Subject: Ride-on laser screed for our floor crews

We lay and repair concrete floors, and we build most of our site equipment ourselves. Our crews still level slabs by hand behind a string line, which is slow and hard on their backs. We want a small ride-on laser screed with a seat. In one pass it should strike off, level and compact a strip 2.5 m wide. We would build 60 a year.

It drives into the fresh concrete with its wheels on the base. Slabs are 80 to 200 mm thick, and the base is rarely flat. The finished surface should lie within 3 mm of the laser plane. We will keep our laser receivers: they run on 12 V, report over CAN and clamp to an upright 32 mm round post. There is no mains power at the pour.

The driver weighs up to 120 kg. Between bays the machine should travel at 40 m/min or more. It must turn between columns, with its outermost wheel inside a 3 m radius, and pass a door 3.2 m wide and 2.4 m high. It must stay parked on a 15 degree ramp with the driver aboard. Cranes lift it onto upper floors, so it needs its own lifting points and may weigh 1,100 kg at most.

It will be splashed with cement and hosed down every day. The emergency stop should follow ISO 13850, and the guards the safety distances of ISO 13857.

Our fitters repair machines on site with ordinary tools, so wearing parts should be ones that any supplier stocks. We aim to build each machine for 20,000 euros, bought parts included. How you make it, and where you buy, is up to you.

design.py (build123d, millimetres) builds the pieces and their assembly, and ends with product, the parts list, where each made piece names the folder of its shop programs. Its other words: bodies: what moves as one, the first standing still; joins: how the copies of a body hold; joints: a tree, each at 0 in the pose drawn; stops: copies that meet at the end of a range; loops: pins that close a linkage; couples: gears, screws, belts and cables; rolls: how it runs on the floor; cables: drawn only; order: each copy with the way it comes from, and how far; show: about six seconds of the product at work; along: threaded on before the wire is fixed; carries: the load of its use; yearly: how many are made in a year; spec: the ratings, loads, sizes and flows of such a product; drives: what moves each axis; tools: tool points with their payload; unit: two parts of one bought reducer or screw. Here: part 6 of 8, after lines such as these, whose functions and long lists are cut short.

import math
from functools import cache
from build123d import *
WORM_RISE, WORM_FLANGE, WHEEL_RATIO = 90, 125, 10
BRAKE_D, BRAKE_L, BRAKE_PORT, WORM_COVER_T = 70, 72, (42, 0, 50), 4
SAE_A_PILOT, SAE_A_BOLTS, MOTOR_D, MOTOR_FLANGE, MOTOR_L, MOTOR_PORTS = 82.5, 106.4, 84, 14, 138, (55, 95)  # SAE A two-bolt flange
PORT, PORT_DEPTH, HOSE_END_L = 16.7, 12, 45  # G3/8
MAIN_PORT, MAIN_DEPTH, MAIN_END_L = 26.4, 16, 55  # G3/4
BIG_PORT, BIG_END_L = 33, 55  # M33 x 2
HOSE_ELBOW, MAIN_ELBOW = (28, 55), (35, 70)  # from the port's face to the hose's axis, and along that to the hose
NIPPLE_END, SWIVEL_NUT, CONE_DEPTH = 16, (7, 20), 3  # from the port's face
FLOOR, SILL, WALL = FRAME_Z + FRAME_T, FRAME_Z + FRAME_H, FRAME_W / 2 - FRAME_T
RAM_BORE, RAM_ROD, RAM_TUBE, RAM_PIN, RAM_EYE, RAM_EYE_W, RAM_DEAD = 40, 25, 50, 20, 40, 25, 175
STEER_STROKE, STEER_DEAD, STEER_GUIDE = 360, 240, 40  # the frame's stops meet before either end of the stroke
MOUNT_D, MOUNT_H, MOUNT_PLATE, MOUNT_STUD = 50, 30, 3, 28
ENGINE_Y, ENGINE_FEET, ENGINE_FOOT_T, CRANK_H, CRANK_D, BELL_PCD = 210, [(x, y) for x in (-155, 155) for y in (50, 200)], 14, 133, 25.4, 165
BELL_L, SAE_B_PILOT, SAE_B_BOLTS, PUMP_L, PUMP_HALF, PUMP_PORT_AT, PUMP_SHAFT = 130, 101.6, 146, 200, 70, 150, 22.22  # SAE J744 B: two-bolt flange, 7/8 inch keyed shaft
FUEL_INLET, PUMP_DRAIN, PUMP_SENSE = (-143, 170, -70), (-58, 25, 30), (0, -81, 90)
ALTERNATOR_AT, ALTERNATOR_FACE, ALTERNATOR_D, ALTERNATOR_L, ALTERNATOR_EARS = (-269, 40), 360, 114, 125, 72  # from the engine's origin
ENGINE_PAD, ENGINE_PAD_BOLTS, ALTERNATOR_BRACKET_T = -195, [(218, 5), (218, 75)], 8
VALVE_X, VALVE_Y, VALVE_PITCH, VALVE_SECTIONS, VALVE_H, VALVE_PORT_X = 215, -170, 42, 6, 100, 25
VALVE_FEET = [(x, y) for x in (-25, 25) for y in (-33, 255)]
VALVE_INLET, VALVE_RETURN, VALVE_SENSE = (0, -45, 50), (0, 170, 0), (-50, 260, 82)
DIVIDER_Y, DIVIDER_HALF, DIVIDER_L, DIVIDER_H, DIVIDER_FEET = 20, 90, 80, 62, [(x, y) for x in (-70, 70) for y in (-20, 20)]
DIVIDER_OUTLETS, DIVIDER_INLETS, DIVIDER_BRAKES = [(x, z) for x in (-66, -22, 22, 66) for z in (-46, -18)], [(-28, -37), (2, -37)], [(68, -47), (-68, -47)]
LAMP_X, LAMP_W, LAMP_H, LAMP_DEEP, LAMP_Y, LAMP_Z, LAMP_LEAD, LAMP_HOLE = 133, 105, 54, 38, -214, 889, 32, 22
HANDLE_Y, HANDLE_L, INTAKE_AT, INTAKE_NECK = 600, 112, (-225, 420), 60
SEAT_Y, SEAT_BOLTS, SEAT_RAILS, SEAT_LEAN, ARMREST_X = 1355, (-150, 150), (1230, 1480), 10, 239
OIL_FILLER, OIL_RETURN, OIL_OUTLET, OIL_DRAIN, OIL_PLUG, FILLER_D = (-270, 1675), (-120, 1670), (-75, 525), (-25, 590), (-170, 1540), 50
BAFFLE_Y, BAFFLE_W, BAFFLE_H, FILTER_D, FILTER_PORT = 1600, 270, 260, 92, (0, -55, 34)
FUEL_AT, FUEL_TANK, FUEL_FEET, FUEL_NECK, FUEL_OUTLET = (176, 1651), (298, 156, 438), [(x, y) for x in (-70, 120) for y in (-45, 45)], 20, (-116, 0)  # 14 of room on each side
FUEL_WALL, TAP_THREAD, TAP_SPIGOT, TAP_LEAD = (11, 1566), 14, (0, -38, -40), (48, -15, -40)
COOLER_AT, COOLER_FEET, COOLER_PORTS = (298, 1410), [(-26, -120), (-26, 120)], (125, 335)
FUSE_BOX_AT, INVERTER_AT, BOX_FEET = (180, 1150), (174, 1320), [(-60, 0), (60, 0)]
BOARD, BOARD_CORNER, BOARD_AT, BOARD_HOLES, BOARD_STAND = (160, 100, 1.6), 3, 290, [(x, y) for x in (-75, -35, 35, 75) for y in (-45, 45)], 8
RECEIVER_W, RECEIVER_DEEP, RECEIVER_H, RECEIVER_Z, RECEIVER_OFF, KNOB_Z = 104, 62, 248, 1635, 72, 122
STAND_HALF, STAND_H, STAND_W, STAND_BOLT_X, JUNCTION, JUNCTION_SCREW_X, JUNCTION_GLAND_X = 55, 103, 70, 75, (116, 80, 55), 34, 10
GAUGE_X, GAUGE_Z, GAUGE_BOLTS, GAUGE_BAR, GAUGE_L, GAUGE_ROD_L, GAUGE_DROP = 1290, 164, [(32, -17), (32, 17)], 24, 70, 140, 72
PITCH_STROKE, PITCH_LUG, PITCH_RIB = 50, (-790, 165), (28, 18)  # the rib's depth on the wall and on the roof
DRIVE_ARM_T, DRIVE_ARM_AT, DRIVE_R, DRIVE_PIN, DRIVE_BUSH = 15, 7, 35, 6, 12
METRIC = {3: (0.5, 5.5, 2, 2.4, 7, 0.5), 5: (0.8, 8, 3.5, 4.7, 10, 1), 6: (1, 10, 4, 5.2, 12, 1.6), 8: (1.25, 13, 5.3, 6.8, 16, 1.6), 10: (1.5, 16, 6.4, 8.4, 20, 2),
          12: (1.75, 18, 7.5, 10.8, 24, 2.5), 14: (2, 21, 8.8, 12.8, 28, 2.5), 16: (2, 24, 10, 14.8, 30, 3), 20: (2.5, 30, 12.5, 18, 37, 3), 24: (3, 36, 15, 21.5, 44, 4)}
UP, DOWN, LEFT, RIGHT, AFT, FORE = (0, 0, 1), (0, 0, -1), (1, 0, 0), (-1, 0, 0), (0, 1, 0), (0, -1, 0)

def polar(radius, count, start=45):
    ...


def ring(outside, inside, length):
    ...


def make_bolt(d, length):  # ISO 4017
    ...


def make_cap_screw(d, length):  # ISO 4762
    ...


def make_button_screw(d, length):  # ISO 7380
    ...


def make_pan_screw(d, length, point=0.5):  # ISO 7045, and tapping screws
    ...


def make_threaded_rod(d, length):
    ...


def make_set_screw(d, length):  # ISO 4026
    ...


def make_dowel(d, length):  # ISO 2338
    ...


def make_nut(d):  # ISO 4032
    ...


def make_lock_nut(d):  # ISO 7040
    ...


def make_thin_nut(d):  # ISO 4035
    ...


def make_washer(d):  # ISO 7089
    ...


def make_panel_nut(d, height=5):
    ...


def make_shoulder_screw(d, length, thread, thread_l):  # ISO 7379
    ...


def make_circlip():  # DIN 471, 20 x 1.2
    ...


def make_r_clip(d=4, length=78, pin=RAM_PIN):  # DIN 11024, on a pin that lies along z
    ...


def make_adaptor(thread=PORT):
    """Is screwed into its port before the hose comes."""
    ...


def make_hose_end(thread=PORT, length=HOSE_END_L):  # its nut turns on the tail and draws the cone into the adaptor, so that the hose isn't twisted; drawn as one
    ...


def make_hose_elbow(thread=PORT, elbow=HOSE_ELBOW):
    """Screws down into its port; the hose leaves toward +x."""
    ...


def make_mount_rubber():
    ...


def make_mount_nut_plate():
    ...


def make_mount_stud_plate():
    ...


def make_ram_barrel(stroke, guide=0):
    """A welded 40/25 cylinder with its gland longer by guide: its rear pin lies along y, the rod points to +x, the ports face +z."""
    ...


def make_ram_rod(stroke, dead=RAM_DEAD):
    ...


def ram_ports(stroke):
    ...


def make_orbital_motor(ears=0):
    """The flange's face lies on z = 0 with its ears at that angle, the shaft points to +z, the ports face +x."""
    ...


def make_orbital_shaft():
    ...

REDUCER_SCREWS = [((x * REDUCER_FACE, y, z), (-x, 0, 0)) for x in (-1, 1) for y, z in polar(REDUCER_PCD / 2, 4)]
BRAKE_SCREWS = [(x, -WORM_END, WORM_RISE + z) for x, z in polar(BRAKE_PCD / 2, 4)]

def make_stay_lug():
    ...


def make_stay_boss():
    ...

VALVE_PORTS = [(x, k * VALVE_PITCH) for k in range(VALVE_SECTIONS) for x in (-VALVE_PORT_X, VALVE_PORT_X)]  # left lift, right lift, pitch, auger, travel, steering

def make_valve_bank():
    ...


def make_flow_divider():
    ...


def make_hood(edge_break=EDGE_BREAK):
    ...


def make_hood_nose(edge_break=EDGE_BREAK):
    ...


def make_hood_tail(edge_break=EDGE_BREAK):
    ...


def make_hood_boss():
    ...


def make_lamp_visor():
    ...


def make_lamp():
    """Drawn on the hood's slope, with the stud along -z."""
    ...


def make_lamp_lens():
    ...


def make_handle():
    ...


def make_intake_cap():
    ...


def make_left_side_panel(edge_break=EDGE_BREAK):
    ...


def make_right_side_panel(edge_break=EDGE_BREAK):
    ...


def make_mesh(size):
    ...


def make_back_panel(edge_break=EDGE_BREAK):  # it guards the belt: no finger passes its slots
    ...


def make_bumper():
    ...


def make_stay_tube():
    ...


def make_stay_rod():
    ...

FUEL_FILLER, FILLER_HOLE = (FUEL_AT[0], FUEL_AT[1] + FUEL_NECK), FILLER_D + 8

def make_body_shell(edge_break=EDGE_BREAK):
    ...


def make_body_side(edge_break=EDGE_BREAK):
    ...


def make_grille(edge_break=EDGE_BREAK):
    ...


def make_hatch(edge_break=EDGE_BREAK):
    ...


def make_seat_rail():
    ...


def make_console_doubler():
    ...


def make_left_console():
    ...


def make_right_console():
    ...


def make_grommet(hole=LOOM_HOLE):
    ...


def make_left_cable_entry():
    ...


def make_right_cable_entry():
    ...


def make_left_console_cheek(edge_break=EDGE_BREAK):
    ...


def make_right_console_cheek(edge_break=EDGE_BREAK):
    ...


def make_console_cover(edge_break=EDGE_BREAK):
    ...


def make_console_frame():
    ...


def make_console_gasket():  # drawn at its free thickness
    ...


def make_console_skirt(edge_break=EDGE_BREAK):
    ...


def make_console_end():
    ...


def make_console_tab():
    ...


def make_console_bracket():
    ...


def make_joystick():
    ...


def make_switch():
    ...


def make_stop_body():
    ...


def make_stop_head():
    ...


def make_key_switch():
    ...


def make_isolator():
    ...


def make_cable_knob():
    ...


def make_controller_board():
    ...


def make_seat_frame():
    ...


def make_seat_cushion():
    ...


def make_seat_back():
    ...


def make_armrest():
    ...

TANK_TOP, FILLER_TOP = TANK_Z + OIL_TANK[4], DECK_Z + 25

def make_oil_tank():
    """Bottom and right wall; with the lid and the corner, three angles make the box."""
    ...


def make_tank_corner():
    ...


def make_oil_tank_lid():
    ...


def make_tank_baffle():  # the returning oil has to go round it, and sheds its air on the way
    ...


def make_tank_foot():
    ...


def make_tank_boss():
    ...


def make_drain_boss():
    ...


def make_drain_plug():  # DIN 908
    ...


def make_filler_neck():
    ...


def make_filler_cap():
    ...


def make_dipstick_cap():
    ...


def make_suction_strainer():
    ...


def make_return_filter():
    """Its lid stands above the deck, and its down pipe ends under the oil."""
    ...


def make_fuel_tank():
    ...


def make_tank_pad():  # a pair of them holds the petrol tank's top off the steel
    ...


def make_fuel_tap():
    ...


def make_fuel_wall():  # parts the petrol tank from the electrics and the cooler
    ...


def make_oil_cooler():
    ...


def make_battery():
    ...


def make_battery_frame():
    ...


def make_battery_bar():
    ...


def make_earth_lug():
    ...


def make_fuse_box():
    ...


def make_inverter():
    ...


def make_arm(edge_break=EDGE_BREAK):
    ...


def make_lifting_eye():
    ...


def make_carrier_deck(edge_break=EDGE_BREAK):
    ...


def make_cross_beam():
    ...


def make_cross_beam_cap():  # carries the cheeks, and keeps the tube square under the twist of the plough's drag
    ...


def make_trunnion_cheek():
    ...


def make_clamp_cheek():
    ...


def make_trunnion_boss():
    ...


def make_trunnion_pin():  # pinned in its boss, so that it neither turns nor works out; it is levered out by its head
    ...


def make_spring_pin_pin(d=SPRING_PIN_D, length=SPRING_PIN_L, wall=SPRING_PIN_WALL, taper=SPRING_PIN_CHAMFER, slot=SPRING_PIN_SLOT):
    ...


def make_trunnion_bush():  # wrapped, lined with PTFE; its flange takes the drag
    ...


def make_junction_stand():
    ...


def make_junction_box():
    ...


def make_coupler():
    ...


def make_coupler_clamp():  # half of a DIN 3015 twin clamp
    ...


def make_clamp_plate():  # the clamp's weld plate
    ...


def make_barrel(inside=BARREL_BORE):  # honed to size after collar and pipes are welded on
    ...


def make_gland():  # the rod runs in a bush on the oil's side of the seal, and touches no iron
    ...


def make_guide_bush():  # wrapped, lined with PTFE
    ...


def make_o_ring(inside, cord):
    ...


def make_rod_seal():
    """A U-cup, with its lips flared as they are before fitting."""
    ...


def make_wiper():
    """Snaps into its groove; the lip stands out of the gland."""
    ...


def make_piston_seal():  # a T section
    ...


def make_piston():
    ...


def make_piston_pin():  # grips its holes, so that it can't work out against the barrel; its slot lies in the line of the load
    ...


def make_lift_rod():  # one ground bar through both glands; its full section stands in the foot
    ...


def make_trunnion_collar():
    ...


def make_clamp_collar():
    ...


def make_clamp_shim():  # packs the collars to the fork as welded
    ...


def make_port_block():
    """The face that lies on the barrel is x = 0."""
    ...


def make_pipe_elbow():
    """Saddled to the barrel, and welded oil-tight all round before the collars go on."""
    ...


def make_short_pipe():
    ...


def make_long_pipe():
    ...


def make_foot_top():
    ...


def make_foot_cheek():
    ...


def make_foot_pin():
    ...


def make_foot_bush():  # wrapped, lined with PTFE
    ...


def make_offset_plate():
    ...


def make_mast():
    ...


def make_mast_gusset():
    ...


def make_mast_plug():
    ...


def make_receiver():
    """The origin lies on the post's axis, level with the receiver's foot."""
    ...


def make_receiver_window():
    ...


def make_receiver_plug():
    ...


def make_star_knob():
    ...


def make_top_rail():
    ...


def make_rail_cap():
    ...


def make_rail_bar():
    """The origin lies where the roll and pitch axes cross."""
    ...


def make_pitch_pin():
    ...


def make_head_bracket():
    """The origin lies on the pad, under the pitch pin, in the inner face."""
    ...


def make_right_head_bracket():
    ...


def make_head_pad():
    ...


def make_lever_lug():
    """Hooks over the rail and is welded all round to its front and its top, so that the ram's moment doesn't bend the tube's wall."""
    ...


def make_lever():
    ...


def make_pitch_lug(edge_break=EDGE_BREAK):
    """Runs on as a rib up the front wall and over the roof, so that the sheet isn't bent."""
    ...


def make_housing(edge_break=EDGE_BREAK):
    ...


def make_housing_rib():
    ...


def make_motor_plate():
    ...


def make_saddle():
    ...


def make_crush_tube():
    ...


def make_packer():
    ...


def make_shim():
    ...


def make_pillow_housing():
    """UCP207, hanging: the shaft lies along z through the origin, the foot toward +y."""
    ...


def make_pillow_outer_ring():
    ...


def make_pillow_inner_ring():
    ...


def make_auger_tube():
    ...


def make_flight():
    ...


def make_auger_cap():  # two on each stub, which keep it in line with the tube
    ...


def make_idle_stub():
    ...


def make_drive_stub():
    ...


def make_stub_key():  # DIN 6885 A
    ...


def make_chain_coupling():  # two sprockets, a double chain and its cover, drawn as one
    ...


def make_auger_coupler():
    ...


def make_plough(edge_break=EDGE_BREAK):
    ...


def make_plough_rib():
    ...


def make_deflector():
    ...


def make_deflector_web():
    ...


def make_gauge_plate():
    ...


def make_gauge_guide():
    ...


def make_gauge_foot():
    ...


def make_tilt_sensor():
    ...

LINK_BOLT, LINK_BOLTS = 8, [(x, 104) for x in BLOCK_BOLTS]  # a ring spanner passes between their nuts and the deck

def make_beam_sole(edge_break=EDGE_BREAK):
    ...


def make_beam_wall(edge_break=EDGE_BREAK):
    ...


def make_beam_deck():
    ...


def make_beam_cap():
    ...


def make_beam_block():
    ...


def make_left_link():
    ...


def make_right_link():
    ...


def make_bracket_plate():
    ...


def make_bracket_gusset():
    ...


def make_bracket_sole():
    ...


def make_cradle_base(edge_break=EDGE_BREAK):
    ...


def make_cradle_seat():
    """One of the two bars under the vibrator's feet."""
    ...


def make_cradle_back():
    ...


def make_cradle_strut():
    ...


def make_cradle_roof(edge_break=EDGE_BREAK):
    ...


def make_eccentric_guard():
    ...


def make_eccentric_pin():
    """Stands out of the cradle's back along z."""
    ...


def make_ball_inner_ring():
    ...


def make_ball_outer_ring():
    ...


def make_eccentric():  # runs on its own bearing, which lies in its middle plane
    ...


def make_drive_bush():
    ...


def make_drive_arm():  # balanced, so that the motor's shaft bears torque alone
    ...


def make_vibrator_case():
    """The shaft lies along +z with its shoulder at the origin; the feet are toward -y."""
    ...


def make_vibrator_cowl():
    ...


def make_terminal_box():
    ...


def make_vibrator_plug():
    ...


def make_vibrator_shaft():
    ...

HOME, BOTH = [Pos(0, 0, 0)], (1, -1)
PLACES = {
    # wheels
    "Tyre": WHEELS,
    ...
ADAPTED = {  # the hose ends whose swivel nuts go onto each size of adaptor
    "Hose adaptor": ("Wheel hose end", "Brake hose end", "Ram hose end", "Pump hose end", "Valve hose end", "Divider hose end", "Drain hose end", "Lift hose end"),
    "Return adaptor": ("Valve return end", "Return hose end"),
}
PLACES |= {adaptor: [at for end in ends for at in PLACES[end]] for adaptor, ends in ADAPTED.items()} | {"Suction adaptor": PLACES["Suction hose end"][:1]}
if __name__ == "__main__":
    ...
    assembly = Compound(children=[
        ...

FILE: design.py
        *[at * make_valve_bank() for at in PLACES["Valve bank"]],  # Valve bank
        *[at * make_bolt(8, 16) for at in PLACES["Valve bolt"]],  # Valve bolt
        *[at * make_hose_end() for at in PLACES["Valve hose end"]],  # Valve hose end
        *[at * make_hose_elbow() for at in PLACES["Steering elbow"]],  # Steering elbow
        *[at * make_hose_elbow(MAIN_PORT, MAIN_ELBOW) for at in PLACES["Valve elbow"]],  # Valve elbow
        *[at * make_hose_end(MAIN_PORT, MAIN_END_L) for at in PLACES["Valve return end"]],  # Valve return end
        *[at * make_flow_divider() for at in PLACES["Flow divider"]],  # Flow divider
        *[at * make_bolt(8, 16) for at in PLACES["Divider bolt"]],  # Divider bolt
        *[at * make_hose_end() for at in PLACES["Divider hose end"]],  # Divider hose end
        *[at * make_hose_elbow() for at in PLACES["Divider elbow"]],  # Divider elbow
        *[at * make_left_side_panel() for at in PLACES["Left side panel"]],  # Left side panel
        *[at * make_right_side_panel() for at in PLACES["Right side panel"]],  # Right side panel
        *[at * make_mesh("large") for at in PLACES["Large mesh"]],  # Large mesh
        *[at * make_mesh("small") for at in PLACES["Small mesh"]],  # Small mesh
        *[at * make_back_panel() for at in PLACES["Back panel"]],  # Back panel
        *[at * make_button_screw(6, 10) for at in PLACES["Panel screw"]],  # Panel screw
        *[at * make_bumper() for at in PLACES["Bumper"]],  # Bumper
        *[at * make_hood() for at in PLACES["Hood"]],  # Hood
        *[at * make_hood_nose() for at in PLACES["Hood nose"]],  # Hood nose
        *[at * make_hood_tail() for at in PLACES["Hood tail"]],  # Hood tail
        *[at * make_hood_boss() for at in PLACES["Hood boss"]],  # Hood boss
        *[at * make_washer(16) for at in PLACES["Hood washer"]],  # Hood washer
        *[at * make_shoulder_screw(16, 30, 12, 18) for at in PLACES["Hood pivot"]],  # Hood pivot
        *[at * make_thin_nut(12) for at in PLACES["Hood pivot nut"]],  # Hood pivot nut
        *[at * make_lamp_visor() for at in PLACES["Lamp visor"]],  # Lamp visor
        *[at * make_lamp() for at in PLACES["Lamp"]],  # Lamp
        *[at * make_lamp_lens() for at in PLACES["Lamp lens"]],  # Lamp lens
        *[at * make_nut(8) for at in PLACES["Lamp nut"]],  # Lamp nut
        *[at * make_grommet(LAMP_HOLE) for at in PLACES["Lamp grommet"]],  # Lamp grommet
        *[at * make_handle() for at in PLACES["Handle"]],  # Handle
        *[at * make_button_screw(6, 12) for at in PLACES["Handle screw"]],  # Handle screw
        *[at * make_intake_cap() for at in PLACES["Intake cap"]],  # Intake cap
        *[at * make_panel_nut(INTAKE_NECK, 8) for at in PLACES["Intake nut"]],  # Intake nut
        *[at * make_stay_lug() for at in PLACES["Stay lug"]],  # Stay lug
        *[at * make_stay_boss() for at in PLACES["Stay boss"]],  # Stay boss
        *[at * make_stay_rod() for at in PLACES["Stay rod"]],  # Stay rod
        *[at * make_stay_tube() for at in PLACES["Stay tube"]],  # Stay tube
        *[at * make_shoulder_screw(10, 12, 8, 13) for at in PLACES["Stay screw"]],  # Stay screw
        *[at * make_body_shell() for at in PLACES["Body shell"]],  # Body shell
        *[at * make_body_side() for at in PLACES["Body side"]],  # Body side
        *[at * make_seat_rail() for at in PLACES["Seat rail"]],  # Seat rail
        *[at * make_console_doubler() for at in PLACES["Console doubler"]],  # Console doubler
        *[at * make_button_screw(6, 8) for at in PLACES["Body screw"]],  # Body screw
        *[at * make_grille() for at in PLACES["Grille"]],  # Grille
        *[at * make_pan_screw(4.8, 9.5, 3.8) for at in PLACES["Grille screw"]],  # Grille screw
        *[at * make_hatch() for at in PLACES["Hatch"]],  # Hatch
        *[at * make_pan_screw(4.8, 9.5, 3.8) for at in PLACES["Hatch screw"]],  # Hatch screw
        *[at * make_left_console() for at in PLACES["Left console"]],  # Left console
        *[at * make_right_console() for at in PLACES["Right console"]],  # Right console
        *[at * make_left_console_cheek() for at in PLACES["Left console cheek"]],  # Left console cheek
        *[at * make_right_console_cheek() for at in PLACES["Right console cheek"]],  # Right console cheek
        *[at * make_left_cable_entry() for at in PLACES["Left cable entry"]],  # Left cable entry
        *[at * make_right_cable_entry() for at in PLACES["Right cable entry"]],  # Right cable entry
        *[at * make_grommet() for at in PLACES["Grommet"]],  # Grommet
        *[at * make_grommet(FILLER_HOLE) for at in PLACES["Filler grommet"]],  # Filler grommet
        *[at * make_console_end() for at in PLACES["Console end"]],  # Console end
        *[at * make_console_frame() for at in PLACES["Console frame"]],  # Console frame
        *[at * make_console_gasket() for at in PLACES["Console gasket"]],  # Console gasket
        *[at * make_console_tab() for at in PLACES["Console tab"]],  # Console tab
        *[at * make_console_skirt() for at in PLACES["Console skirt"]],  # Console skirt
        *[at * make_console_cover() for at in PLACES["Console cover"]],  # Console cover
        *[at * make_button_screw(5, 10) for at in PLACES["Cover screw"]],  # Cover screw
        *[at * make_console_bracket() for at in PLACES["Console bracket"]],  # Console bracket
        *[at * make_bolt(8, 20) for at in PLACES["Console bolt"]],  # Console bolt
        *[at * make_lock_nut(8) for at in PLACES["Console nut"]],  # Console nut
        *[at * make_joystick() for at in PLACES["Joystick"]],  # Joystick
        *[at * make_panel_nut(30) for at in PLACES["Joystick nut"]],  # Joystick nut
        *[at * make_switch() for at in PLACES["Switch"]],  # Switch
        *[at * make_panel_nut(12, 3) for at in PLACES["Switch nut"]],  # Switch nut
        *[at * make_stop_body() for at in PLACES["Stop body"]],  # Stop body
        *[at * make_stop_head() for at in PLACES["Stop head"]],  # Stop head
        *[at * make_panel_nut(22) for at in PLACES["Stop nut"]],  # Stop nut
        *[at * make_key_switch() for at in PLACES["Key switch"]],  # Key switch
        *[at * make_panel_nut(22) for at in PLACES["Key nut"]],  # Key nut
        *[at * make_isolator() for at in PLACES["Isolator"]],  # Isolator
        *[at * make_panel_nut(22) for at in PLACES["Isolator nut"]],  # Isolator nut
        *[at * make_cable_knob() for at in PLACES["Cable knob"]],  # Cable knob
        *[at * make_thin_nut(12) for at in PLACES["Knob nut"]],  # Knob nut
        *[at * make_controller_board() for at in PLACES["Controller board"]],  # Controller board
        *[at * ring(4.2, 3, BOARD_STAND) for at in PLACES["Standoff"]],  # Standoff
        *[at * make_pan_screw(3, 6) for at in PLACES["Board screw"]],  # Board screw
        *[at * make_seat_frame() for at in PLACES["Seat frame"]],  # Seat frame
        *[at * make_seat_cushion() for at in PLACES["Seat cushion"]],  # Seat cushion
        *[at * make_seat_back() for at in PLACES["Seat back"]],  # Seat back
        *[at * make_armrest() for at in PLACES["Armrest"]],  # Armrest
        *[at * make_bolt(8, 20) for at in PLACES["Seat bolt"]],  # Seat bolt
        *[at * make_oil_tank() for at in PLACES["Oil tank"]],  # Oil tank
        *[at * make_oil_tank_lid() for at in PLACES["Oil tank lid"]],  # Oil tank lid
        *[at * make_tank_corner() for at in PLACES["Tank corner"]],  # Tank corner
        *[at * make_tank_baffle() for at in PLACES["Tank baffle"]],  # Tank baffle
        *[at * make_tank_foot() for at in PLACES["Tank foot"]],  # Tank foot
        *[at * make_tank_boss() for at in PLACES["Tank boss"]],  # Tank boss
        *[at * make_drain_boss() for at in PLACES["Drain boss"]],  # Drain boss
        *[at * make_drain_plug() for at in PLACES["Drain plug"]],  # Drain plug
        *[at * make_filler_neck() for at in PLACES["Filler neck"]],  # Filler neck
        *[at * make_filler_cap() for at in PLACES["Filler cap"]],  # Filler cap
        *[at * make_dipstick_cap() for at in PLACES["Dipstick cap"]],  # Dipstick cap
        *[at * make_suction_strainer() for at in PLACES["Suction strainer"]],  # Suction strainer
        *[at * make_return_filter() for at in PLACES["Return filter"]],  # Return filter
        *[at * make_bolt(8, 16) for at in PLACES["Tank bolt"]],  # Tank bolt
        *[at * make_bolt(8, 16) for at in PLACES["Floor bolt"]],  # Floor bolt
        *[at * make_fuel_tank() for at in PLACES["Fuel tank"]],  # Fuel tank
        *[at * make_fuel_tap() for at in PLACES["Fuel tap"]],  # Fuel tap
        *[at * make_fuel_wall() for at in PLACES["Fuel wall"]],  # Fuel wall
        *[at * make_tank_pad() for at in PLACES["Tank pad"]],  # Tank pad
        *[at * make_oil_cooler() for at in PLACES["Oil cooler"]],  # Oil cooler
        *[at * make_hose_end(MAIN_PORT, MAIN_END_L) for at in PLACES["Return hose end"]],  # Return hose end
        *[at * make_hose_elbow(MAIN_PORT, MAIN_ELBOW) for at in PLACES["Cooler elbow"]],  # Cooler elbow
        *[at * make_hose_end() for at in PLACES["Drain hose end"]],  # Drain hose end
        *[at * make_battery_frame() for at in PLACES["Battery frame"]],  # Battery frame
        *[at * make_earth_lug() for at in PLACES["Earth lug"]],  # Earth lug
        *[at * make_bolt(8, 10) for at in PLACES["Earth bolt"]],  # Earth bolt
        *[at * make_battery() for at in PLACES["Battery"]],  # Battery
        *[at * make_battery_bar() for at in PLACES["Battery bar"]],  # Battery bar
        *[at * make_threaded_rod(8, 210) for at in PLACES["Battery rod"]],  # Battery rod
        *[at * make_lock_nut(8) for at in PLACES["Battery nut"]],  # Battery nut
        *[at * make_fuse_box() for at in PLACES["Fuse box"]],  # Fuse box
        *[at * make_inverter() for at in PLACES["Inverter"]],  # Inverter
        *[at * make_arm() for at in PLACES["Arm"]],  # Arm
        *[at * make_bolt(12, 35) for at in PLACES["Arm bolt"]],  # Arm bolt
        *[at * make_lock_nut(12) for at in PLACES["Arm nut"]],  # Arm nut
        *[at * make_lifting_eye() for at in PLACES["Lifting eye"]],  # Lifting eye
        *[at * make_carrier_deck() for at in PLACES["Carrier deck"]],  # Carrier deck
        *[at * make_cross_beam() for at in PLACES["Cross beam"]],  # Cross beam
        *[at * make_cross_beam_cap() for at in PLACES["Cross beam cap"]],  # Cross beam cap
        *[at * make_trunnion_cheek() for at in PLACES["Trunnion cheek"]],  # Trunnion cheek
        *[at * make_clamp_cheek() for at in PLACES["Clamp cheek"]],  # Clamp cheek
        *[at * make_trunnion_boss() for at in PLACES["Trunnion boss"]],  # Trunnion boss
        *[at * make_trunnion_pin() for at in PLACES["Trunnion pin"]],  # Trunnion pin
        *[at * make_spring_pin_pin() for at in PLACES["Trunnion keeper"]],  # Trunnion keeper
        *[at * make_bolt(10, 25) for at in PLACES["Clamp bolt"]],  # Clamp bolt
        *[at * make_junction_stand() for at in PLACES["Junction stand"]],  # Junction stand
        *[at * make_bolt(5, 10) for at in PLACES["Stand bolt"]],  # Stand bolt
        *[at * make_junction_box() for at in PLACES["Junction box"]],  # Junction box
        *[at * make_button_screw(5, 12) for at in PLACES["Junction screw"]],  # Junction screw
        *[at * make_clamp_plate() for at in PLACES["Clamp plate"]],  # Clamp plate
        *[at * make_coupler_clamp() for at in PLACES["Coupler clamp"]],  # Coupler clamp
        *[at * make_coupler() for at in PLACES["Coupler"]],  # Coupler
        *[at * make_bolt(8, 40) for at in PLACES["Coupler bolt"]],  # Coupler bolt
        *[at * make_barrel() for at in PLACES["Barrel"]],  # Barrel
        *[at * make_trunnion_collar() for at in PLACES["Trunnion collar"]],  # Trunnion collar
        *[at * make_trunnion_bush() for at in PLACES["Trunnion bush"]],  # Trunnion bush
        *[at * make_clamp_collar() for at in PLACES["Clamp collar"]],  # Clamp collar
        *[at * make_clamp_shim() for at in PLACES["Clamp shim"]],  # Clamp shim
        *[at * make_port_block() for at in PLACES["Port block"]],  # Port block
        *[at * make_pipe_elbow() for at in PLACES["Pipe elbow"]],  # Pipe elbow
        *[at * make_short_pipe() for at in PLACES["Short pipe"]],  # Short pipe
        *[at * make_long_pipe() for at in PLACES["Long pipe"]],  # Long pipe
        *[at * make_hose_end() for at in PLACES["Lift hose end"]],  # Lift hose end
        *[at * make_gland() for at in PLACES["Gland"]],  # Gland
        *[at * make_guide_bush() for at in PLACES["Guide bush"]],  # Guide bush
        *[at * make_o_ring(57.6, 3) for at in PLACES["O-ring"]],  # O-ring
        *[at * make_rod_seal() for at in PLACES["Rod seal"]],  # Rod seal
        *[at * make_wiper() for at in PLACES["Wiper"]],  # Wiper
        *[at * make_piston() for at in PLACES["Piston"]],  # Piston
        *[at * make_piston_seal() for at in PLACES["Piston seal"]],  # Piston seal
        *[at * make_o_ring(34.5, 3) for at in PLACES["Piston O-ring"]],  # Piston O-ring
        *[at * make_piston_pin() for at in PLACES["Piston pin"]],  # Piston pin
        *[at * make_lift_rod() for at in PLACES["Lift rod"]],  # Lift rod
        *[at * make_foot_top() for at in PLACES["Foot top"]],  # Foot top
        *[at * make_foot_cheek() for at in PLACES["Foot cheek"]],  # Foot cheek
        *[at * make_foot_pin() for at in PLACES["Foot pin"]],  # Foot pin
        *[at * make_offset_plate() for at in PLACES["Offset plate"]],  # Offset plate
        *[at * make_bolt(16, 30) for at in PLACES["Offset screw"]],  # Offset screw
        *[at * make_mast() for at in PLACES["Mast"]],  # Mast
        *[at * make_mast_gusset() for at in PLACES["Mast gusset"]],  # Mast gusset
        *[at * make_mast_plug() for at in PLACES["Mast plug"]],  # Mast plug
        *[at * make_receiver() for at in PLACES["Receiver"]],  # Receiver
        *[at * make_receiver_window() for at in PLACES["Receiver window"]],  # Receiver window
        *[at * make_receiver_plug() for at in PLACES["Receiver plug"]],  # Receiver plug
        *[at * make_star_knob() for at in PLACES["Star knob"]],  # Star knob
        *[at * make_top_rail() for at in PLACES["Top rail"]],  # Top rail
        *[at * make_rail_cap() for at in PLACES["Rail cap"]],  # Rail cap
        *[at * make_rail_bar() for at in PLACES["Rail bar"]],  # Rail bar
        *[at * make_foot_bush() for at in PLACES["Foot bush"]],  # Foot bush
        *[at * make_pitch_pin() for at in PLACES["Pitch pin"]],  # Pitch pin
        *[at * make_set_screw(6, 10) for at in PLACES["Pitch screw"]],  # Pitch screw
        *[at * make_washer(20) for at in PLACES["Pitch washer"]],  # Pitch washer
        *[at * make_r_clip() for at in PLACES["Pitch clip"]],  # Pitch clip
        *[at * make_lever_lug() for at in PLACES["Lever lug"]],  # Lever lug
        *[at * make_lever() for at in PLACES["Lever"]],  # Lever
        *[at * make_bolt(12, 65) for at in PLACES["Lever bolt"]],  # Lever bolt
        *[at * make_lock_nut(12) for at in PLACES["Lever nut"]],  # Lever nut
        *[at * make_ram_barrel(PITCH_STROKE) for at in PLACES["Pitch ram barrel"]],  # Pitch ram barrel
        *[at * make_ram_rod(PITCH_STROKE) for at in PLACES["Pitch ram rod"]],  # Pitch ram rod
        *[at * make_housing() for at in PLACES["Housing"]],  # Housing
        *[at * make_housing_rib() for at in PLACES["Housing rib"]],  # Housing rib
        *[at * make_head_pad() for at in PLACES["Head pad"]],  # Head pad
        *[at * make_head_bracket() for at in PLACES["Head bracket"]],  # Head bracket
        *[at * make_right_head_bracket() for at in PLACES["Right head bracket"]],  # Right head bracket
        *[at * make_bolt(10, 20) for at in PLACES["Pad bolt"]],  # Pad bolt
        *[at * make_bolt(10, 30) for at in PLACES["Pad screw"]],  # Pad screw
        *[at * make_lock_nut(10) for at in PLACES["Pad nut"]],  # Pad nut
        *[at * make_pitch_lug() for at in PLACES["Pitch lug"]],  # Pitch lug
        *[at * make_motor_plate() for at in PLACES["Motor plate"]],  # Motor plate
        *[at * make_saddle() for at in PLACES["Saddle"]],  # Saddle
        *[at * make_crush_tube() for at in PLACES["Crush tube"]],  # Crush tube
        *[at * make_packer() for at in PLACES["Packer"]],  # Packer
        *[at * make_shim() for at in PLACES["Shim"]],  # Shim
        *[at * make_pillow_housing() for at in PLACES["Pillow housing"]],  # Pillow housing
        *[at * make_pillow_outer_ring() for at in PLACES["Pillow outer ring"]],  # Pillow outer ring
        *[at * make_pillow_inner_ring() for at in PLACES["Pillow inner ring"]],  # Pillow inner ring
        *[at * make_set_screw(8, 8) for at in PLACES["Pillow screw"]],  # Pillow screw
        *[at * make_bolt(14, 150) for at in PLACES["Pillow bolt"]],  # Pillow bolt
        *[at * make_washer(14) for at in PLACES["Pillow washer"]],  # Pillow washer
        *[at * make_lock_nut(14) for at in PLACES["Pillow nut"]],  # Pillow nut
        *[at * make_auger_tube() for at in PLACES["Auger tube"]],  # Auger tube
        *[at * make_flight() for at in PLACES["Flight"]],  # Flight
        *[at * make_auger_cap() for at in PLACES["Auger cap"]],  # Auger cap
        *[at * make_idle_stub() for at in PLACES["Idle stub"]],  # Idle stub
        *[at * make_drive_stub() for at in PLACES["Drive stub"]],  # Drive stub
        *[at * make_stub_key() for at in PLACES["Stub key"]],  # Stub key
        *[at * make_chain_coupling() for at in PLACES["Chain coupling"]],  # Chain coupling
        *[at * make_orbital_motor(90) for at in PLACES["Auger motor"]],  # Auger motor
        *[at * make_orbital_shaft() for at in PLACES["Auger motor shaft"]],  # Auger motor shaft
        *[at * make_cap_screw(12, 40) for at in PLACES["Auger motor screw"]],  # Auger motor screw
        *[at * make_lock_nut(12) for at in PLACES["Auger motor nut"]],  # Auger motor nut
        *[at * make_auger_coupler() for at in PLACES["Auger coupler"]],  # Auger coupler
        *[at * make_plough() for at in PLACES["Plough"]],  # Plough
        *[at * make_plough_rib() for at in PLACES["Plough rib"]],  # Plough rib
        *[at * make_washer(10) for at in PLACES["Plough washer"]],  # Plough washer
        *[at * make_bolt(10, 25) for at in PLACES["Plough bolt"]],  # Plough bolt
        *[at * make_lock_nut(10) for at in PLACES["Plough nut"]],  # Plough nut
        *[at * make_deflector() for at in PLACES["Deflector"]],  # Deflector
        *[at * make_deflector_web() for at in PLACES["Deflector web"]],  # Deflector web
        *[at * make_bolt(8, 20) for at in PLACES["Deflector bolt"]],  # Deflector bolt
        *[at * make_lock_nut(8) for at in PLACES["Deflector nut"]],  # Deflector nut
        *[at * make_gauge_plate() for at in PLACES["Gauge plate"]],  # Gauge plate
        *[at * make_gauge_guide() for at in PLACES["Gauge guide"]],  # Gauge guide
        *[at * make_bolt(6, 16) for at in PLACES["Gauge bolt"]],  # Gauge bolt
        *[at * make_lock_nut(6) for at in PLACES["Gauge plate nut"]],  # Gauge plate nut
        *[at * make_threaded_rod(12, GAUGE_ROD_L) for at in PLACES["Gauge rod"]],  # Gauge rod
        *[at * make_nut(12) for at in PLACES["Gauge nut"]],  # Gauge nut
        *[at * make_nut(12) for at in PLACES["Foot lock nut"]],  # Foot lock nut
        *[at * make_gauge_foot() for at in PLACES["Gauge foot"]],  # Gauge foot
        *[at * make_tilt_sensor() for at in PLACES["Tilt sensor"]],  # Tilt sensor
        *[at * make_cap_screw(6, 20) for at in PLACES["Sensor screw"]],  # Sensor screw
        *[at * make_lock_nut(6) for at in PLACES["Sensor nut"]],  # Sensor nut
        *[at * make_beam_sole() for at in PLACES["Beam sole"]],  # Beam sole
        *[at * make_beam_wall() for at in PLACES["Beam wall"]],  # Beam wall
        *[at * make_beam_deck() for at in PLACES["Beam deck"]],  # Beam deck
        *[at * make_beam_cap() for at in PLACES["Beam cap"]],  # Beam cap
        *[at * make_beam_block() for at in PLACES["Beam block"]],  # Beam block
        *[at * make_left_link() for at in PLACES["Left link"]],  # Left link
        *[at * make_right_link() for at in PLACES["Right link"]],  # Right link
        *[at * make_bolt(LINK_BOLT, 25) for at in PLACES["Link bolt"]],  # Link bolt
        *[at * make_lock_nut(LINK_BOLT) for at in PLACES["Link nut"]],  # Link nut
        *[at * make_bolt(10, 25) for at in PLACES["Block bolt"]],  # Block bolt
        *[at * make_bracket_plate() for at in PLACES["Bracket plate"]],  # Bracket plate
        *[at * make_bracket_gusset() for at in PLACES["Bracket gusset"]],  # Bracket gusset
        *[at * make_bracket_sole() for at in PLACES["Bracket sole"]],  # Bracket sole
        *[at * make_mount_rubber() for at in PLACES["Mount rubber"]],  # Mount rubber
        *[at * make_mount_nut_plate() for at in PLACES["Mount nut plate"]],  # Mount nut plate
        *[at * make_mount_stud_plate() for at in PLACES["Mount stud plate"]],  # Mount stud plate
        *[at * make_button_screw(10, 16) for at in PLACES["Mount screw"]],  # Mount screw
        *[at * make_bolt(10, 16) for at in PLACES["Mount bolt"]],  # Mount bolt
        *[at * make_lock_nut(10) for at in PLACES["Mount nut"]],  # Mount nut
        *[at * make_cradle_base() for at in PLACES["Cradle base"]],  # Cradle base
        *[at * make_cradle_seat() for at in PLACES["Cradle seat"]],  # Cradle seat
        *[at * make_cradle_back() for at in PLACES["Cradle back"]],  # Cradle back
        *[at * make_cradle_strut() for at in PLACES["Cradle strut"]],  # Cradle strut
        *[at * make_cradle_roof() for at in PLACES["Cradle roof"]],  # Cradle roof
        *[at * make_bolt(8, 12) for at in PLACES["Roof bolt"]],  # Roof bolt
        *[at * ring(24, 8.4, 2) for at in PLACES["Roof washer"]],  # Roof washer
        *[at * make_threaded_rod(10, 90) for at in PLACES["Strut stud"]],  # Strut stud
        *[at * make_nut(10) for at in PLACES["Strut nut"]],  # Strut nut
        *[at * make_eccentric_guard() for at in PLACES["Eccentric guard"]],  # Eccentric guard
        *[at * make_eccentric_pin() for at in PLACES["Eccentric pin"]],  # Eccentric pin
        *[at * make_ball_inner_ring() for at in PLACES["Ball inner ring"]],  # Ball inner ring
        *[at * make_ball_outer_ring() for at in PLACES["Ball outer ring"]],  # Ball outer ring
        *[at * make_circlip() for at in PLACES["Eccentric circlip"]],  # Eccentric circlip
        *[at * make_vibrator_case() for at in PLACES["Vibrator case"]],  # Vibrator case
        *[at * make_vibrator_cowl() for at in PLACES["Vibrator cowl"]],  # Vibrator cowl
        *[at * make_terminal_box() for at in PLACES["Terminal box"]],  # Terminal box
        *[at * make_vibrator_plug() for at in PLACES["Vibrator plug"]],  # Vibrator plug
        *[at * make_vibrator_shaft() for at in PLACES["Vibrator shaft"]],  # Vibrator shaft
        *[at * make_bolt(6, 16) for at in PLACES["Vibrator screw"]],  # Vibrator screw
        *[at * make_eccentric() for at in PLACES["Eccentric"]],  # Eccentric
        *[at * make_drive_bush() for at in PLACES["Drive bush"]],  # Drive bush
        *[at * make_drive_arm() for at in PLACES["Drive arm"]],  # Drive arm

        *[at * make_dowel(DRIVE_PIN, 32) for at in PLACES["Drive pin"]],  # Drive pin
        *[at * make_set_screw(6, 12) for at in PLACES["Drive arm screw"]],  # Drive arm screw
        *[at * make_adaptor() for at in PLACES["Hose adaptor"]],  # Hose adaptor
        *[at * make_adaptor(MAIN_PORT) for at in PLACES["Return adaptor"]],  # Return adaptor
        *[at * make_adaptor(BIG_PORT) for at in PLACES["Suction adaptor"]],  # Suction adaptor
    ])


# ---------------------------------------------------------------- the product

def copies(*names):
    """A piece's name stands for all its copies."""
    return [copy for name in names for copy in ([f"{name}-{k + 1}" for k in range(len(PLACES[name]))] if name in PLACES else [name])]


def place(copy):
    name, number = copy.rsplit("-", 1)
    return PLACES[name][int(number) - 1]


def share(k, parts, *names):
    """The copies of those pieces that belong to one of so many equal units."""
    return [copy for name in names for each in [len(PLACES[name]) // parts] for copy in copies(name)[k * each:(k + 1) * each]]


def adaptors(*ends):
    """The adaptors under those hose ends."""
    under = {end: adaptor for name, names in ADAPTED.items() for end, adaptor in zip(copies(*names), copies(name))}
    return [under[end] for end in copies(*ends)]


def some(name, first, last):
    return copies(name)[first - 1:last]


def thread(d, at, way, depth, pitch=None, male=False):
    return {"male": male, "d": d, "pitch": pitch or METRIC[d][0], "from": list(at), "to": [round(a + w * depth, 3) for a, w in zip(at, way)]}


def port(at, way, male=False):
    return thread(PORT, at, way, 11 if male else PORT_DEPTH, 1.337, male)


def main_port(at, way, male=False):
    return thread(MAIN_PORT, at, way, 11 if male else MAIN_DEPTH, 1.814, male)


def made(material, finish, *names):
    return {name: {"folder": name.lower().replace(" ", "_"), "material": material, "finish": finish} for name in names}


def bought(what, *names, **facts):
    return {name: {"bought": what, **facts} for name in names}


S235, S355, DC01, C45, CRMO = "mild steel S235", "structural steel S355", "steel DC01", "steel C45", "alloy steel 42CrMo4"
SLATE, CHARCOAL, WHITE, SILVER, PALE, BLACK, BLUE, ZINC = "#56626f paint", "#33373d paint", "#f6f8f8 paint", "#b8b7ae paint", "#c4c8c6 paint", "#1c1d20 paint", "#1763ad paint", "zinc steel"
VINYL, DARK_PLASTIC, COMPOSITE = "#222327 plastic", "#2c2d33 plastic", "mild steel strip with sintered bronze and PTFE lining"
REDUCER, ENGINE_NAME, PUMP_NAME = "worm gearbox size 090, 10:1, hollow shaft 35 in taper roller bearings, SAE A input, brake flange, 500 N m", "V-twin petrol engine 688 cc, 17 kW at 3600 rpm, 12 V starter, shielded silencer and front pulley", "load-sensing axial piston pump 28 cc, SAE B, set to 160 bar and 50 l/min"
WHEEL_MOTOR, AUGER_MOTOR_NAME = (f"orbital hydraulic motor {size} cc, SAE A, shaft 25, G3/8" for size in (40, 125))
BRAKE_NAME = "spring-applied multi-disc brake 60 N m, released by oil at 15 bar, keyed shaft 20, G3/8"
ALTERNATOR_NAME = "alternator 12 V 90 A with regulator and 4PK pulley 56"
STEERING_RAM_NAME, PITCH_RAM_NAME = (f"hydraulic cylinder 40/25 x {stroke}, {dead + stroke} long when shut, bushed eye ends for 20 mm pins, 180 bar" for stroke, dead in ((STEER_STROKE, STEER_DEAD), (PITCH_STROKE, RAM_DEAD)))
ENGINE_MOUNT, MOUNT = (f"rubber buffer mount 50 x 30 M10, {hardness} Shore A" for hardness in (55, 70))
TAPER, PILLOW = "taper roller bearing 30207, 35 x 72 x 18.25", "pillow block bearing unit P207 with grub screw, bore 35, centre height 47.6, bolt centres 127"
VIBRATOR_NAME, SEAT_NAME = "IEC foot motor 63 B3, 0.25 kW, 2780 rpm at 50 Hz, 3 x 230 V, IP55, with earthed inlet plug", "operator's seat with armrests and seat switch"
RECEIVER_NAME, LAMP_NAME, STAY_NAME, STOP_NAME = "machine-control laser receiver 12 V 3 W, CAN, with mast clamp", "LED work lamp 12 V 18 W", "gas spring with eyes 10/22, stroke 250, 220 N", "latching emergency stop button 22 mm, IP65, 2 NC, 10 A"
MOTOR_THREADS = [port((MOTOR_D / 2, 0, -z), RIGHT) for z in MOTOR_PORTS]


def nipple(d, pitch, male=True):
    """The thread between an adaptor and a swivel nut."""
    return thread(d, (0, 0, SWIVEL_NUT[0]), UP, NIPPLE_END - SWIVEL_NUT[0] + (not male), pitch, male)


def ram_threads(stroke):
    return [port((x, 0, RAM_TUBE / 2 + 10), DOWN) for x in ram_ports(stroke)]


def feet(points, depth, way=UP):
    return [thread(8, (x, y, 0), way, depth) for x, y in points]


def mount(what, name):
    return {**bought(what, f"{name} rubber", material="rubber NR", finish="black rubber", grams=50),
            **bought(what, f"{name} nut plate", finish=ZINC, grams=55, threads=[thread(10, (0, 0, 0), UP, 14)]),
            **bought(what, f"{name} stud plate", finish=ZINC, grams=60, threads=[thread(10, (0, 0, MOUNT_H), UP, MOUNT_STUD, male=True)])}


PIECES = {
    **made(S235, CHARCOAL, "Front tub", "Bulkhead", "Tail box", "Rear tub", "Rear tail plate", "Axle tube", "Post", "Seam post", "Stay boss", "Battery frame", "Battery bar", "Console bracket"),
    **made(S235, CHARCOAL, "Worm cover", "Nose strip", "Frame gusset", "Alternator bracket", "Fuel wall"),
    **made(S355, CHARCOAL, "Front tail plate", "Rear nose plate", "Roll bulkhead", "Axle hanger", "Steering web", "Steering lug", "Headstock", "Headstock gusset",
           "Yoke top", "Kingpin keeper", "Yoke arm", "Yoke back", "Yoke jaw", "Yoke spacer", "Lock lug", "Roll spindle", "Roll stop", "Roll tube"),
    **made(S235, CHARCOAL, "Oil tank", "Oil tank lid", "Tank corner", "Tank foot", "Tank boss", "Drain boss", "Filler neck"),
    **made(S235, "steel", "Tank baffle"),
    **made(S235, SILVER, "Rim", "Rim bead"),
    **made(S355, SILVER, "Wheel disc", "Hub", "Hub flange"),
    **made(CRMO, ZINC, "Axle", "Pitch pin", "Ram pin", "Yoke pin", "Foot pin", "Lock pin", "Trunnion pin"),
    **made(CRMO, "blackened steel", "Kingpin"),
    **made(CRMO, SLATE, "Drive stub"),
    **made(C45, "blackened steel", "Kingpin spacer", "Kingpin sleeve"),
    **made(S235, ZINC, "Axle washer", "Roll washer", "Shim", "Packer", "Clamp shim", "Gauge plate", "Gauge guide", "Gauge foot", "Eccentric", "Drive arm"),
    **made("phosphor bronze", "bronze", "Roll bush"),
    **made("stainless steel 304", "stainless steel", "Tail pipe"),
    **made(DC01, WHITE, "Left side panel", "Right side panel", "Back panel", "Hood", "Hood nose", "Hood tail", "Lamp visor", "Body shell", "Body side", "Grille", "Hatch",
           "Left console", "Right console", "Left console cheek", "Right console cheek", "Console end", "Console cover", "Console skirt", "Footboard"),
    **made(S235, WHITE, "Hood boss", "Stay lug", "Seat rail", "Console doubler", "Console frame", "Console tab", "Footboard bearer"),
    **made(S355, SLATE, "Arm", "Lifting eye", "Cross beam cap", "Barrel", "Trunnion collar", "Clamp collar", "Trunnion cheek", "Clamp cheek", "Trunnion boss", "Foot top", "Foot cheek", "Offset plate",
           "Top rail", "Rail cap", "Rail bar", "Lever lug", "Pitch lug", "Housing", "Plough", "Idle stub", "Eccentric pin"),
    **made(S235, SLATE, "Carrier deck", "Cross beam", "Clamp plate", "Port block", "Pipe elbow", "Short pipe", "Long pipe", "Mast", "Mast gusset",
           "Lever", "Housing rib", "Head pad", "Head bracket", "Right head bracket", "Motor plate", "Saddle", "Crush tube", "Auger tube", "Flight", "Auger cap", "Plough rib",
           "Deflector", "Deflector web", "Beam sole", "Beam wall", "Beam deck", "Beam cap", "Beam block", "Bracket plate", "Bracket gusset", "Bracket sole",
           "Cradle base", "Cradle seat", "Cradle back", "Cradle strut", "Cradle roof", "Eccentric guard"),
    **made(S235, BLACK, "Left link", "Right link"),
    **made(S235, PALE, "Junction stand"),
    **made("cast iron", SLATE, "Gland"),
    **made("cast iron", "cast iron", "Piston"),
    **made(CRMO, "chrome", "Lift rod"),
    **made("FR4", "green", "Controller board"),
    **bought("solid knobbed tyre 670 x 90 for a 488 rim", "Tyre", material="rubber", finish="black rubber", grams=11000),
    **bought(REDUCER, "Reducer case", finish="#6d7175 paint", grams=7500, threads=[thread(10, at, way, 20) for at, way in REDUCER_SCREWS] + [thread(12, (s * SAE_A_BOLTS / 2, WORM_FLANGE, WORM_RISE), FORE, 20) for s in BOTH]
             + [thread(8, at, AFT, 16) for at in BRAKE_SCREWS]),
    **bought(REDUCER, "Reducer wheel", finish="steel", grams=4000),
    **bought(REDUCER, "Reducer worm", finish="steel", grams=1500),
    **bought(BRAKE_NAME, "Brake case", finish=BLACK, grams=2000, threads=[port(BRAKE_PORT, RIGHT)]),
    **bought(BRAKE_NAME, "Brake discs", finish="steel", grams=600),
    **bought(WHEEL_MOTOR, "Wheel motor", finish=BLUE, grams=4800, threads=MOTOR_THREADS),
    **bought(WHEEL_MOTOR, "Wheel motor shaft", finish="steel", grams=1200),
    **bought(AUGER_MOTOR_NAME, "Auger motor", finish=SLATE, grams=5400, threads=MOTOR_THREADS),
    **bought(AUGER_MOTOR_NAME, "Auger motor shaft", finish="steel", grams=1200),
    **bought(STEERING_RAM_NAME, "Steering ram barrel", finish=SLATE, grams=4200, threads=ram_threads(STEER_STROKE)),
    **bought(STEERING_RAM_NAME, "Steering ram rod", finish="chrome", grams=2400),
    **bought(PITCH_RAM_NAME, "Pitch ram barrel", finish=BLACK, grams=2000, threads=ram_threads(PITCH_STROKE)),
    **bought(PITCH_RAM_NAME, "Pitch ram rod", finish="chrome", grams=1000),
    **bought(ENGINE_NAME, "Engine", finish="aluminium", grams=28000, threads=[thread(10, (x, 0, z), AFT, 22) for x, z in polar(BELL_PCD / 2, 4)]
             + [thread(10, (ENGINE_PAD, y, z), LEFT, 22) for y, z in ENGINE_PAD_BOLTS]),
    **bought(ENGINE_NAME, "Engine cowl", finish=DARK_PLASTIC, grams=3000),
    **bought(ENGINE_NAME, "Silencer", finish=BLACK, grams=4000),
    **bought(ENGINE_NAME, "Crankshaft", finish="steel", grams=10000),
    **bought(ENGINE_NAME, "Heat shield", finish=ZINC, grams=900),
    **bought(ENGINE_NAME, "Crank pulley", finish="blackened steel", grams=650),
    **bought(ALTERNATOR_NAME, "Alternator", finish="aluminium", grams=2700, threads=[thread(8, (x, y, 0), DOWN, 14) for x, y in polar(ALTERNATOR_EARS, 2, 90)]),
    **bought(ALTERNATOR_NAME, "Alternator rotor", finish="steel", grams=1900),
    **bought(ALTERNATOR_NAME, "Alternator pulley", finish="blackened steel", grams=240),
    **bought("ribbed belt 4PK790", "Belt", material="rubber EPDM", finish="black rubber", grams=55, flexible=True),
    **bought("jaw coupling size 28, bores 1 and 7/8 inch, 1/4 inch keyways, with set screws", "Jaw coupling", finish="steel", grams=1400),
    **bought("roller chain coupling 4016 with sealed cover, bores 25, keyed, with set screws, 380 N m", "Chain coupling", finish="aluminium", grams=1700),
    **bought("bell housing, engine flange 165 to SAE B", "Bell housing", finish="aluminium", grams=2000, threads=[thread(12, (x, y, BELL_L), DOWN, 20) for x, y in polar(SAE_B_BOLTS / 2, 2, 0)]),
    **bought(PUMP_NAME, "Pump", finish=BLACK, grams=12000, threads=[main_port((0, PUMP_HALF, PUMP_PORT_AT), FORE), port(PUMP_DRAIN, LEFT), port(PUMP_SENSE, UP), thread(BIG_PORT, (-PUMP_HALF, 0, PUMP_PORT_AT), LEFT, 14, 2)]),
    **bought(PUMP_NAME, "Pump shaft", finish="steel", grams=3000),
    **bought("load-sensing proportional valve bank, six sections with port reliefs, pilot-operated checks on the four for rams, coils 12 V 1.5 A", "Valve bank", finish=BLACK, grams=18000,
             threads=[port((x, y, VALVE_H), DOWN) for x, y in VALVE_PORTS] + [main_port(VALVE_INLET, AFT), main_port(VALVE_RETURN, UP), port(VALVE_SENSE, LEFT)] + feet(VALVE_FEET, 16)),
    **bought("traction block G3/8: four-way flow divider with normally open solenoid bypass 12 V 1.5 A, counterbalance valves and brake shuttle", "Flow divider", finish=ZINC, grams=7500,
             threads=[port((x, DIVIDER_L / 2, z), FORE) for x, z in DIVIDER_OUTLETS] + [port((-DIVIDER_HALF, y, z), LEFT) for y, z in DIVIDER_INLETS]
             + [port((x, -DIVIDER_L / 2, z), AFT) for x, z in DIVIDER_BRAKES] + feet(DIVIDER_FEET, 16, DOWN)),
    **bought("straight adaptor G3/8 with its face seal, to G3/8 with 60 degree cone", "Hose adaptor", finish=ZINC, grams=40, threads=[port((0, 0, 0), DOWN, True), nipple(PORT, 1.337)]),
    **bought("crimped hose end with swivel nut G3/8, 60 degree cone", "Wheel hose end", "Ram hose end", "Pump hose end", "Valve hose end", "Divider hose end", "Brake hose end", "Drain hose end", "Lift hose end",
             finish=ZINC, grams=65, threads=[nipple(PORT, 1.337, False)]),
    **bought("crimped 90 degree hose end on a swivel stud G3/8", "Steering elbow", "Divider elbow", "Ram elbow", finish=ZINC, grams=150, threads=[port((0, 0, 0), DOWN, True)]),
    **bought("straight adaptor G3/4 with its face seal, to G3/4 with 60 degree cone", "Return adaptor", finish=ZINC, grams=95, threads=[main_port((0, 0, 0), DOWN, True), nipple(MAIN_PORT, 1.814)]),
    **bought("crimped hose end DN16 with swivel nut G3/4, 60 degree cone", "Valve return end", "Return hose end", finish=ZINC, grams=180, threads=[nipple(MAIN_PORT, 1.814, False)]),
    **bought("crimped 90 degree hose end DN16 on a swivel stud G3/4", "Pump elbow", "Valve elbow", "Cooler elbow", finish=ZINC, grams=420, threads=[main_port((0, 0, 0), DOWN, True)]),
    **bought("screw plug DIN 908 G3/8 with its seal", "Drain plug", finish=ZINC, grams=25, threads=[thread(PORT, (0, 0, 0), DOWN, 12, 1.337, True)]),
    **bought("straight adaptor M33 x 2 with its face seal, to M33 x 2 with 60 degree cone", "Suction adaptor", finish=ZINC, grams=110, threads=[thread(BIG_PORT, (0, 0, 0), DOWN, 11, 2, True), nipple(BIG_PORT, 2)]),
    **bought("crimped hose end DN25 with swivel nut M33 x 2, 60 degree cone", "Suction hose end", finish=ZINC, grams=220, threads=[nipple(BIG_PORT, 2, False)]),
    **bought("tank-mounted suction strainer M33 x 2 with 60 degree cone", "Suction strainer", finish=ZINC, grams=230, threads=[thread(BIG_PORT, (0, 0, 0), DOWN, 11, 2, True), nipple(BIG_PORT, 2)]),
    **bought("tank-top return filter 25 micron with down pipe, M33 x 2, inlet G3/4", "Return filter", finish="aluminium", grams=1050, threads=[thread(BIG_PORT, (0, 0, 0), DOWN, 14, 2, True), main_port(FILTER_PORT, AFT)]),
    **bought("quick coupler pair ISO 7241 A 3/8 on a long nipple G3/8", "Auger coupler", finish=ZINC, grams=620, threads=[port((0, 0, 0), DOWN, True)]),
    **bought("quick coupler pair ISO 7241 A 3/8, bulkhead type", "Coupler", finish=ZINC, grams=380),
    **bought("half of a twin pipe clamp DIN 3015, 22", "Coupler clamp", material="PP", finish=DARK_PLASTIC, grams=25),
    **bought("vented filler cap M50 x 2", "Filler cap", material="PA6", finish=DARK_PLASTIC, grams=50, threads=[thread(FILLER_D, (0, 0, -18), UP, 18, 2)]),
    **bought("vented filler cap M50 x 2 with dipstick", "Dipstick cap", material="PA6", finish=DARK_PLASTIC, grams=60, threads=[thread(FILLER_D, (0, 0, -18), UP, 18, 2)]),
    **bought("solenoid fuel tap 12 V 0.8 A, normally shut, M14 x 1.5", "Fuel tap", finish="brass", grams=260, threads=[thread(TAP_THREAD, (0, 0, 0), UP, 11, 1.5, True)]),
    **bought("fuel tank 18 l with inserts M8 and outlet M14 x 1.5", "Fuel tank", material="HDPE", finish=DARK_PLASTIC, grams=2400,
             threads=feet(FUEL_FEET, 14) + [thread(FILLER_D, (0, FUEL_NECK, FILLER_TOP - FLOOR), DOWN, 20, 2, True), thread(TAP_THREAD, (*FUEL_OUTLET, 0), UP, 20, 1.5)]),
    **bought("oil cooler 4 kW with fan 12 V 80 W, G3/4", "Oil cooler", finish=BLACK, grams=5000, threads=[main_port((0, -150, z), AFT) for z in COOLER_PORTS] + feet(COOLER_FEET, 16)),
    **bought("starter battery 12 V 60 Ah, case L2", "Battery", finish=DARK_PLASTIC, grams=15000),
    **bought("sealed fuse and relay box 12 V with earth bar, 150 A main fuse, self-holding 100 A main relay and 40 A starter relay", "Fuse box", finish=DARK_PLASTIC, grams=900, threads=feet(BOX_FEET, 14)),
    **bought("frequency converter 12 V to 3 x 230 V, 750 W, with overload and earth-fault trip", "Inverter", finish="aluminium", grams=2200, threads=feet(BOX_FEET, 14)),
    **bought("junction box IP67 with sockets, 116 x 80 x 55", "Junction box", finish=PALE, grams=650, threads=[thread(5, (s * JUNCTION_SCREW_X, 0, 0), UP, 10) for s in BOTH]),
    **bought("inclinometer 12 V, CAN, 10 degrees each way", "Tilt sensor", finish=DARK_PLASTIC, grams=120),
    **bought(RECEIVER_NAME, "Receiver", finish="#3a3b42 plastic", grams=1900, threads=[thread(10, (0, 56, KNOB_Z), FORE, 40), thread(16, (0, -RECEIVER_OFF, 0), UP, 10, 1)]),
    **bought(RECEIVER_NAME, "Receiver window", finish="#a8808a plastic", grams=120),
    **bought("circular cable plug M16, 5 poles, keyed", "Receiver plug", finish="nickel", grams=60, threads=[thread(16, (0, 0, 0), UP, 9, 1, True)]),
    **bought("star knob 58 with stud M10 x 50", "Star knob", finish=DARK_PLASTIC, grams=70, threads=[thread(10, (0, 0, 0), UP, 50, male=True)]),
    **bought("tube end plug for round tube 32 x 2.5", "Mast plug", material="TPE", finish=DARK_PLASTIC, grams=6),
    **bought(VIBRATOR_NAME, "Vibrator case", finish="#5d5e5c paint", grams=2600),
    **bought(VIBRATOR_NAME, "Vibrator cowl", finish="#4a4b4c paint", grams=200),
    **bought(VIBRATOR_NAME, "Terminal box", finish="#d5dbd9 paint", grams=300),
    **bought(VIBRATOR_NAME, "Vibrator plug", finish="#b8423c plastic", grams=90),
    **bought(VIBRATOR_NAME, "Vibrator shaft", finish="steel", grams=1250),
    **bought(SEAT_NAME, "Seat frame", finish=BLACK, grams=6500, threads=feet([(x, y - SEAT_Y) for x in SEAT_BOLTS for y in SEAT_RAILS], 16)),
    **bought(SEAT_NAME, "Seat cushion", "Seat back", finish=VINYL, grams=2200),
    **bought(SEAT_NAME, "Armrest", finish=VINYL, grams=600),
    **bought("two-axis Hall joystick 5 V, IP67, bush M30 with panel seal", "Joystick", finish=DARK_PLASTIC, grams=120, threads=[thread(30, (0, 0, 0), DOWN, 12, 1.5, True)]),
    **bought("toggle switch with sealing boot IP67, 12 V 5 A, bush M12", "Switch", finish=DARK_PLASTIC, grams=25, threads=[thread(12, (0, 0, 0), DOWN, 10, 0.75, True)]),
    **bought(STOP_NAME, "Stop body", finish="#b9402f plastic", grams=60, threads=[thread(22, (0, 0, 0), DOWN, 13, 1, True)]),
    **bought(STOP_NAME, "Stop head", finish="#e0452e plastic", grams=25),
    **bought("ignition switch off-run-start with key, 12 V 15 A, bush M22", "Key switch", finish="nickel", grams=90, threads=[thread(22, (0, 0, 0), DOWN, 13, 1, True)]),
    **bought("battery isolator 250 A with key, bush M22", "Isolator", finish="#b9402f plastic", grams=160, threads=[thread(22, (0, 0, 0), UP, 13, 1, True)]),
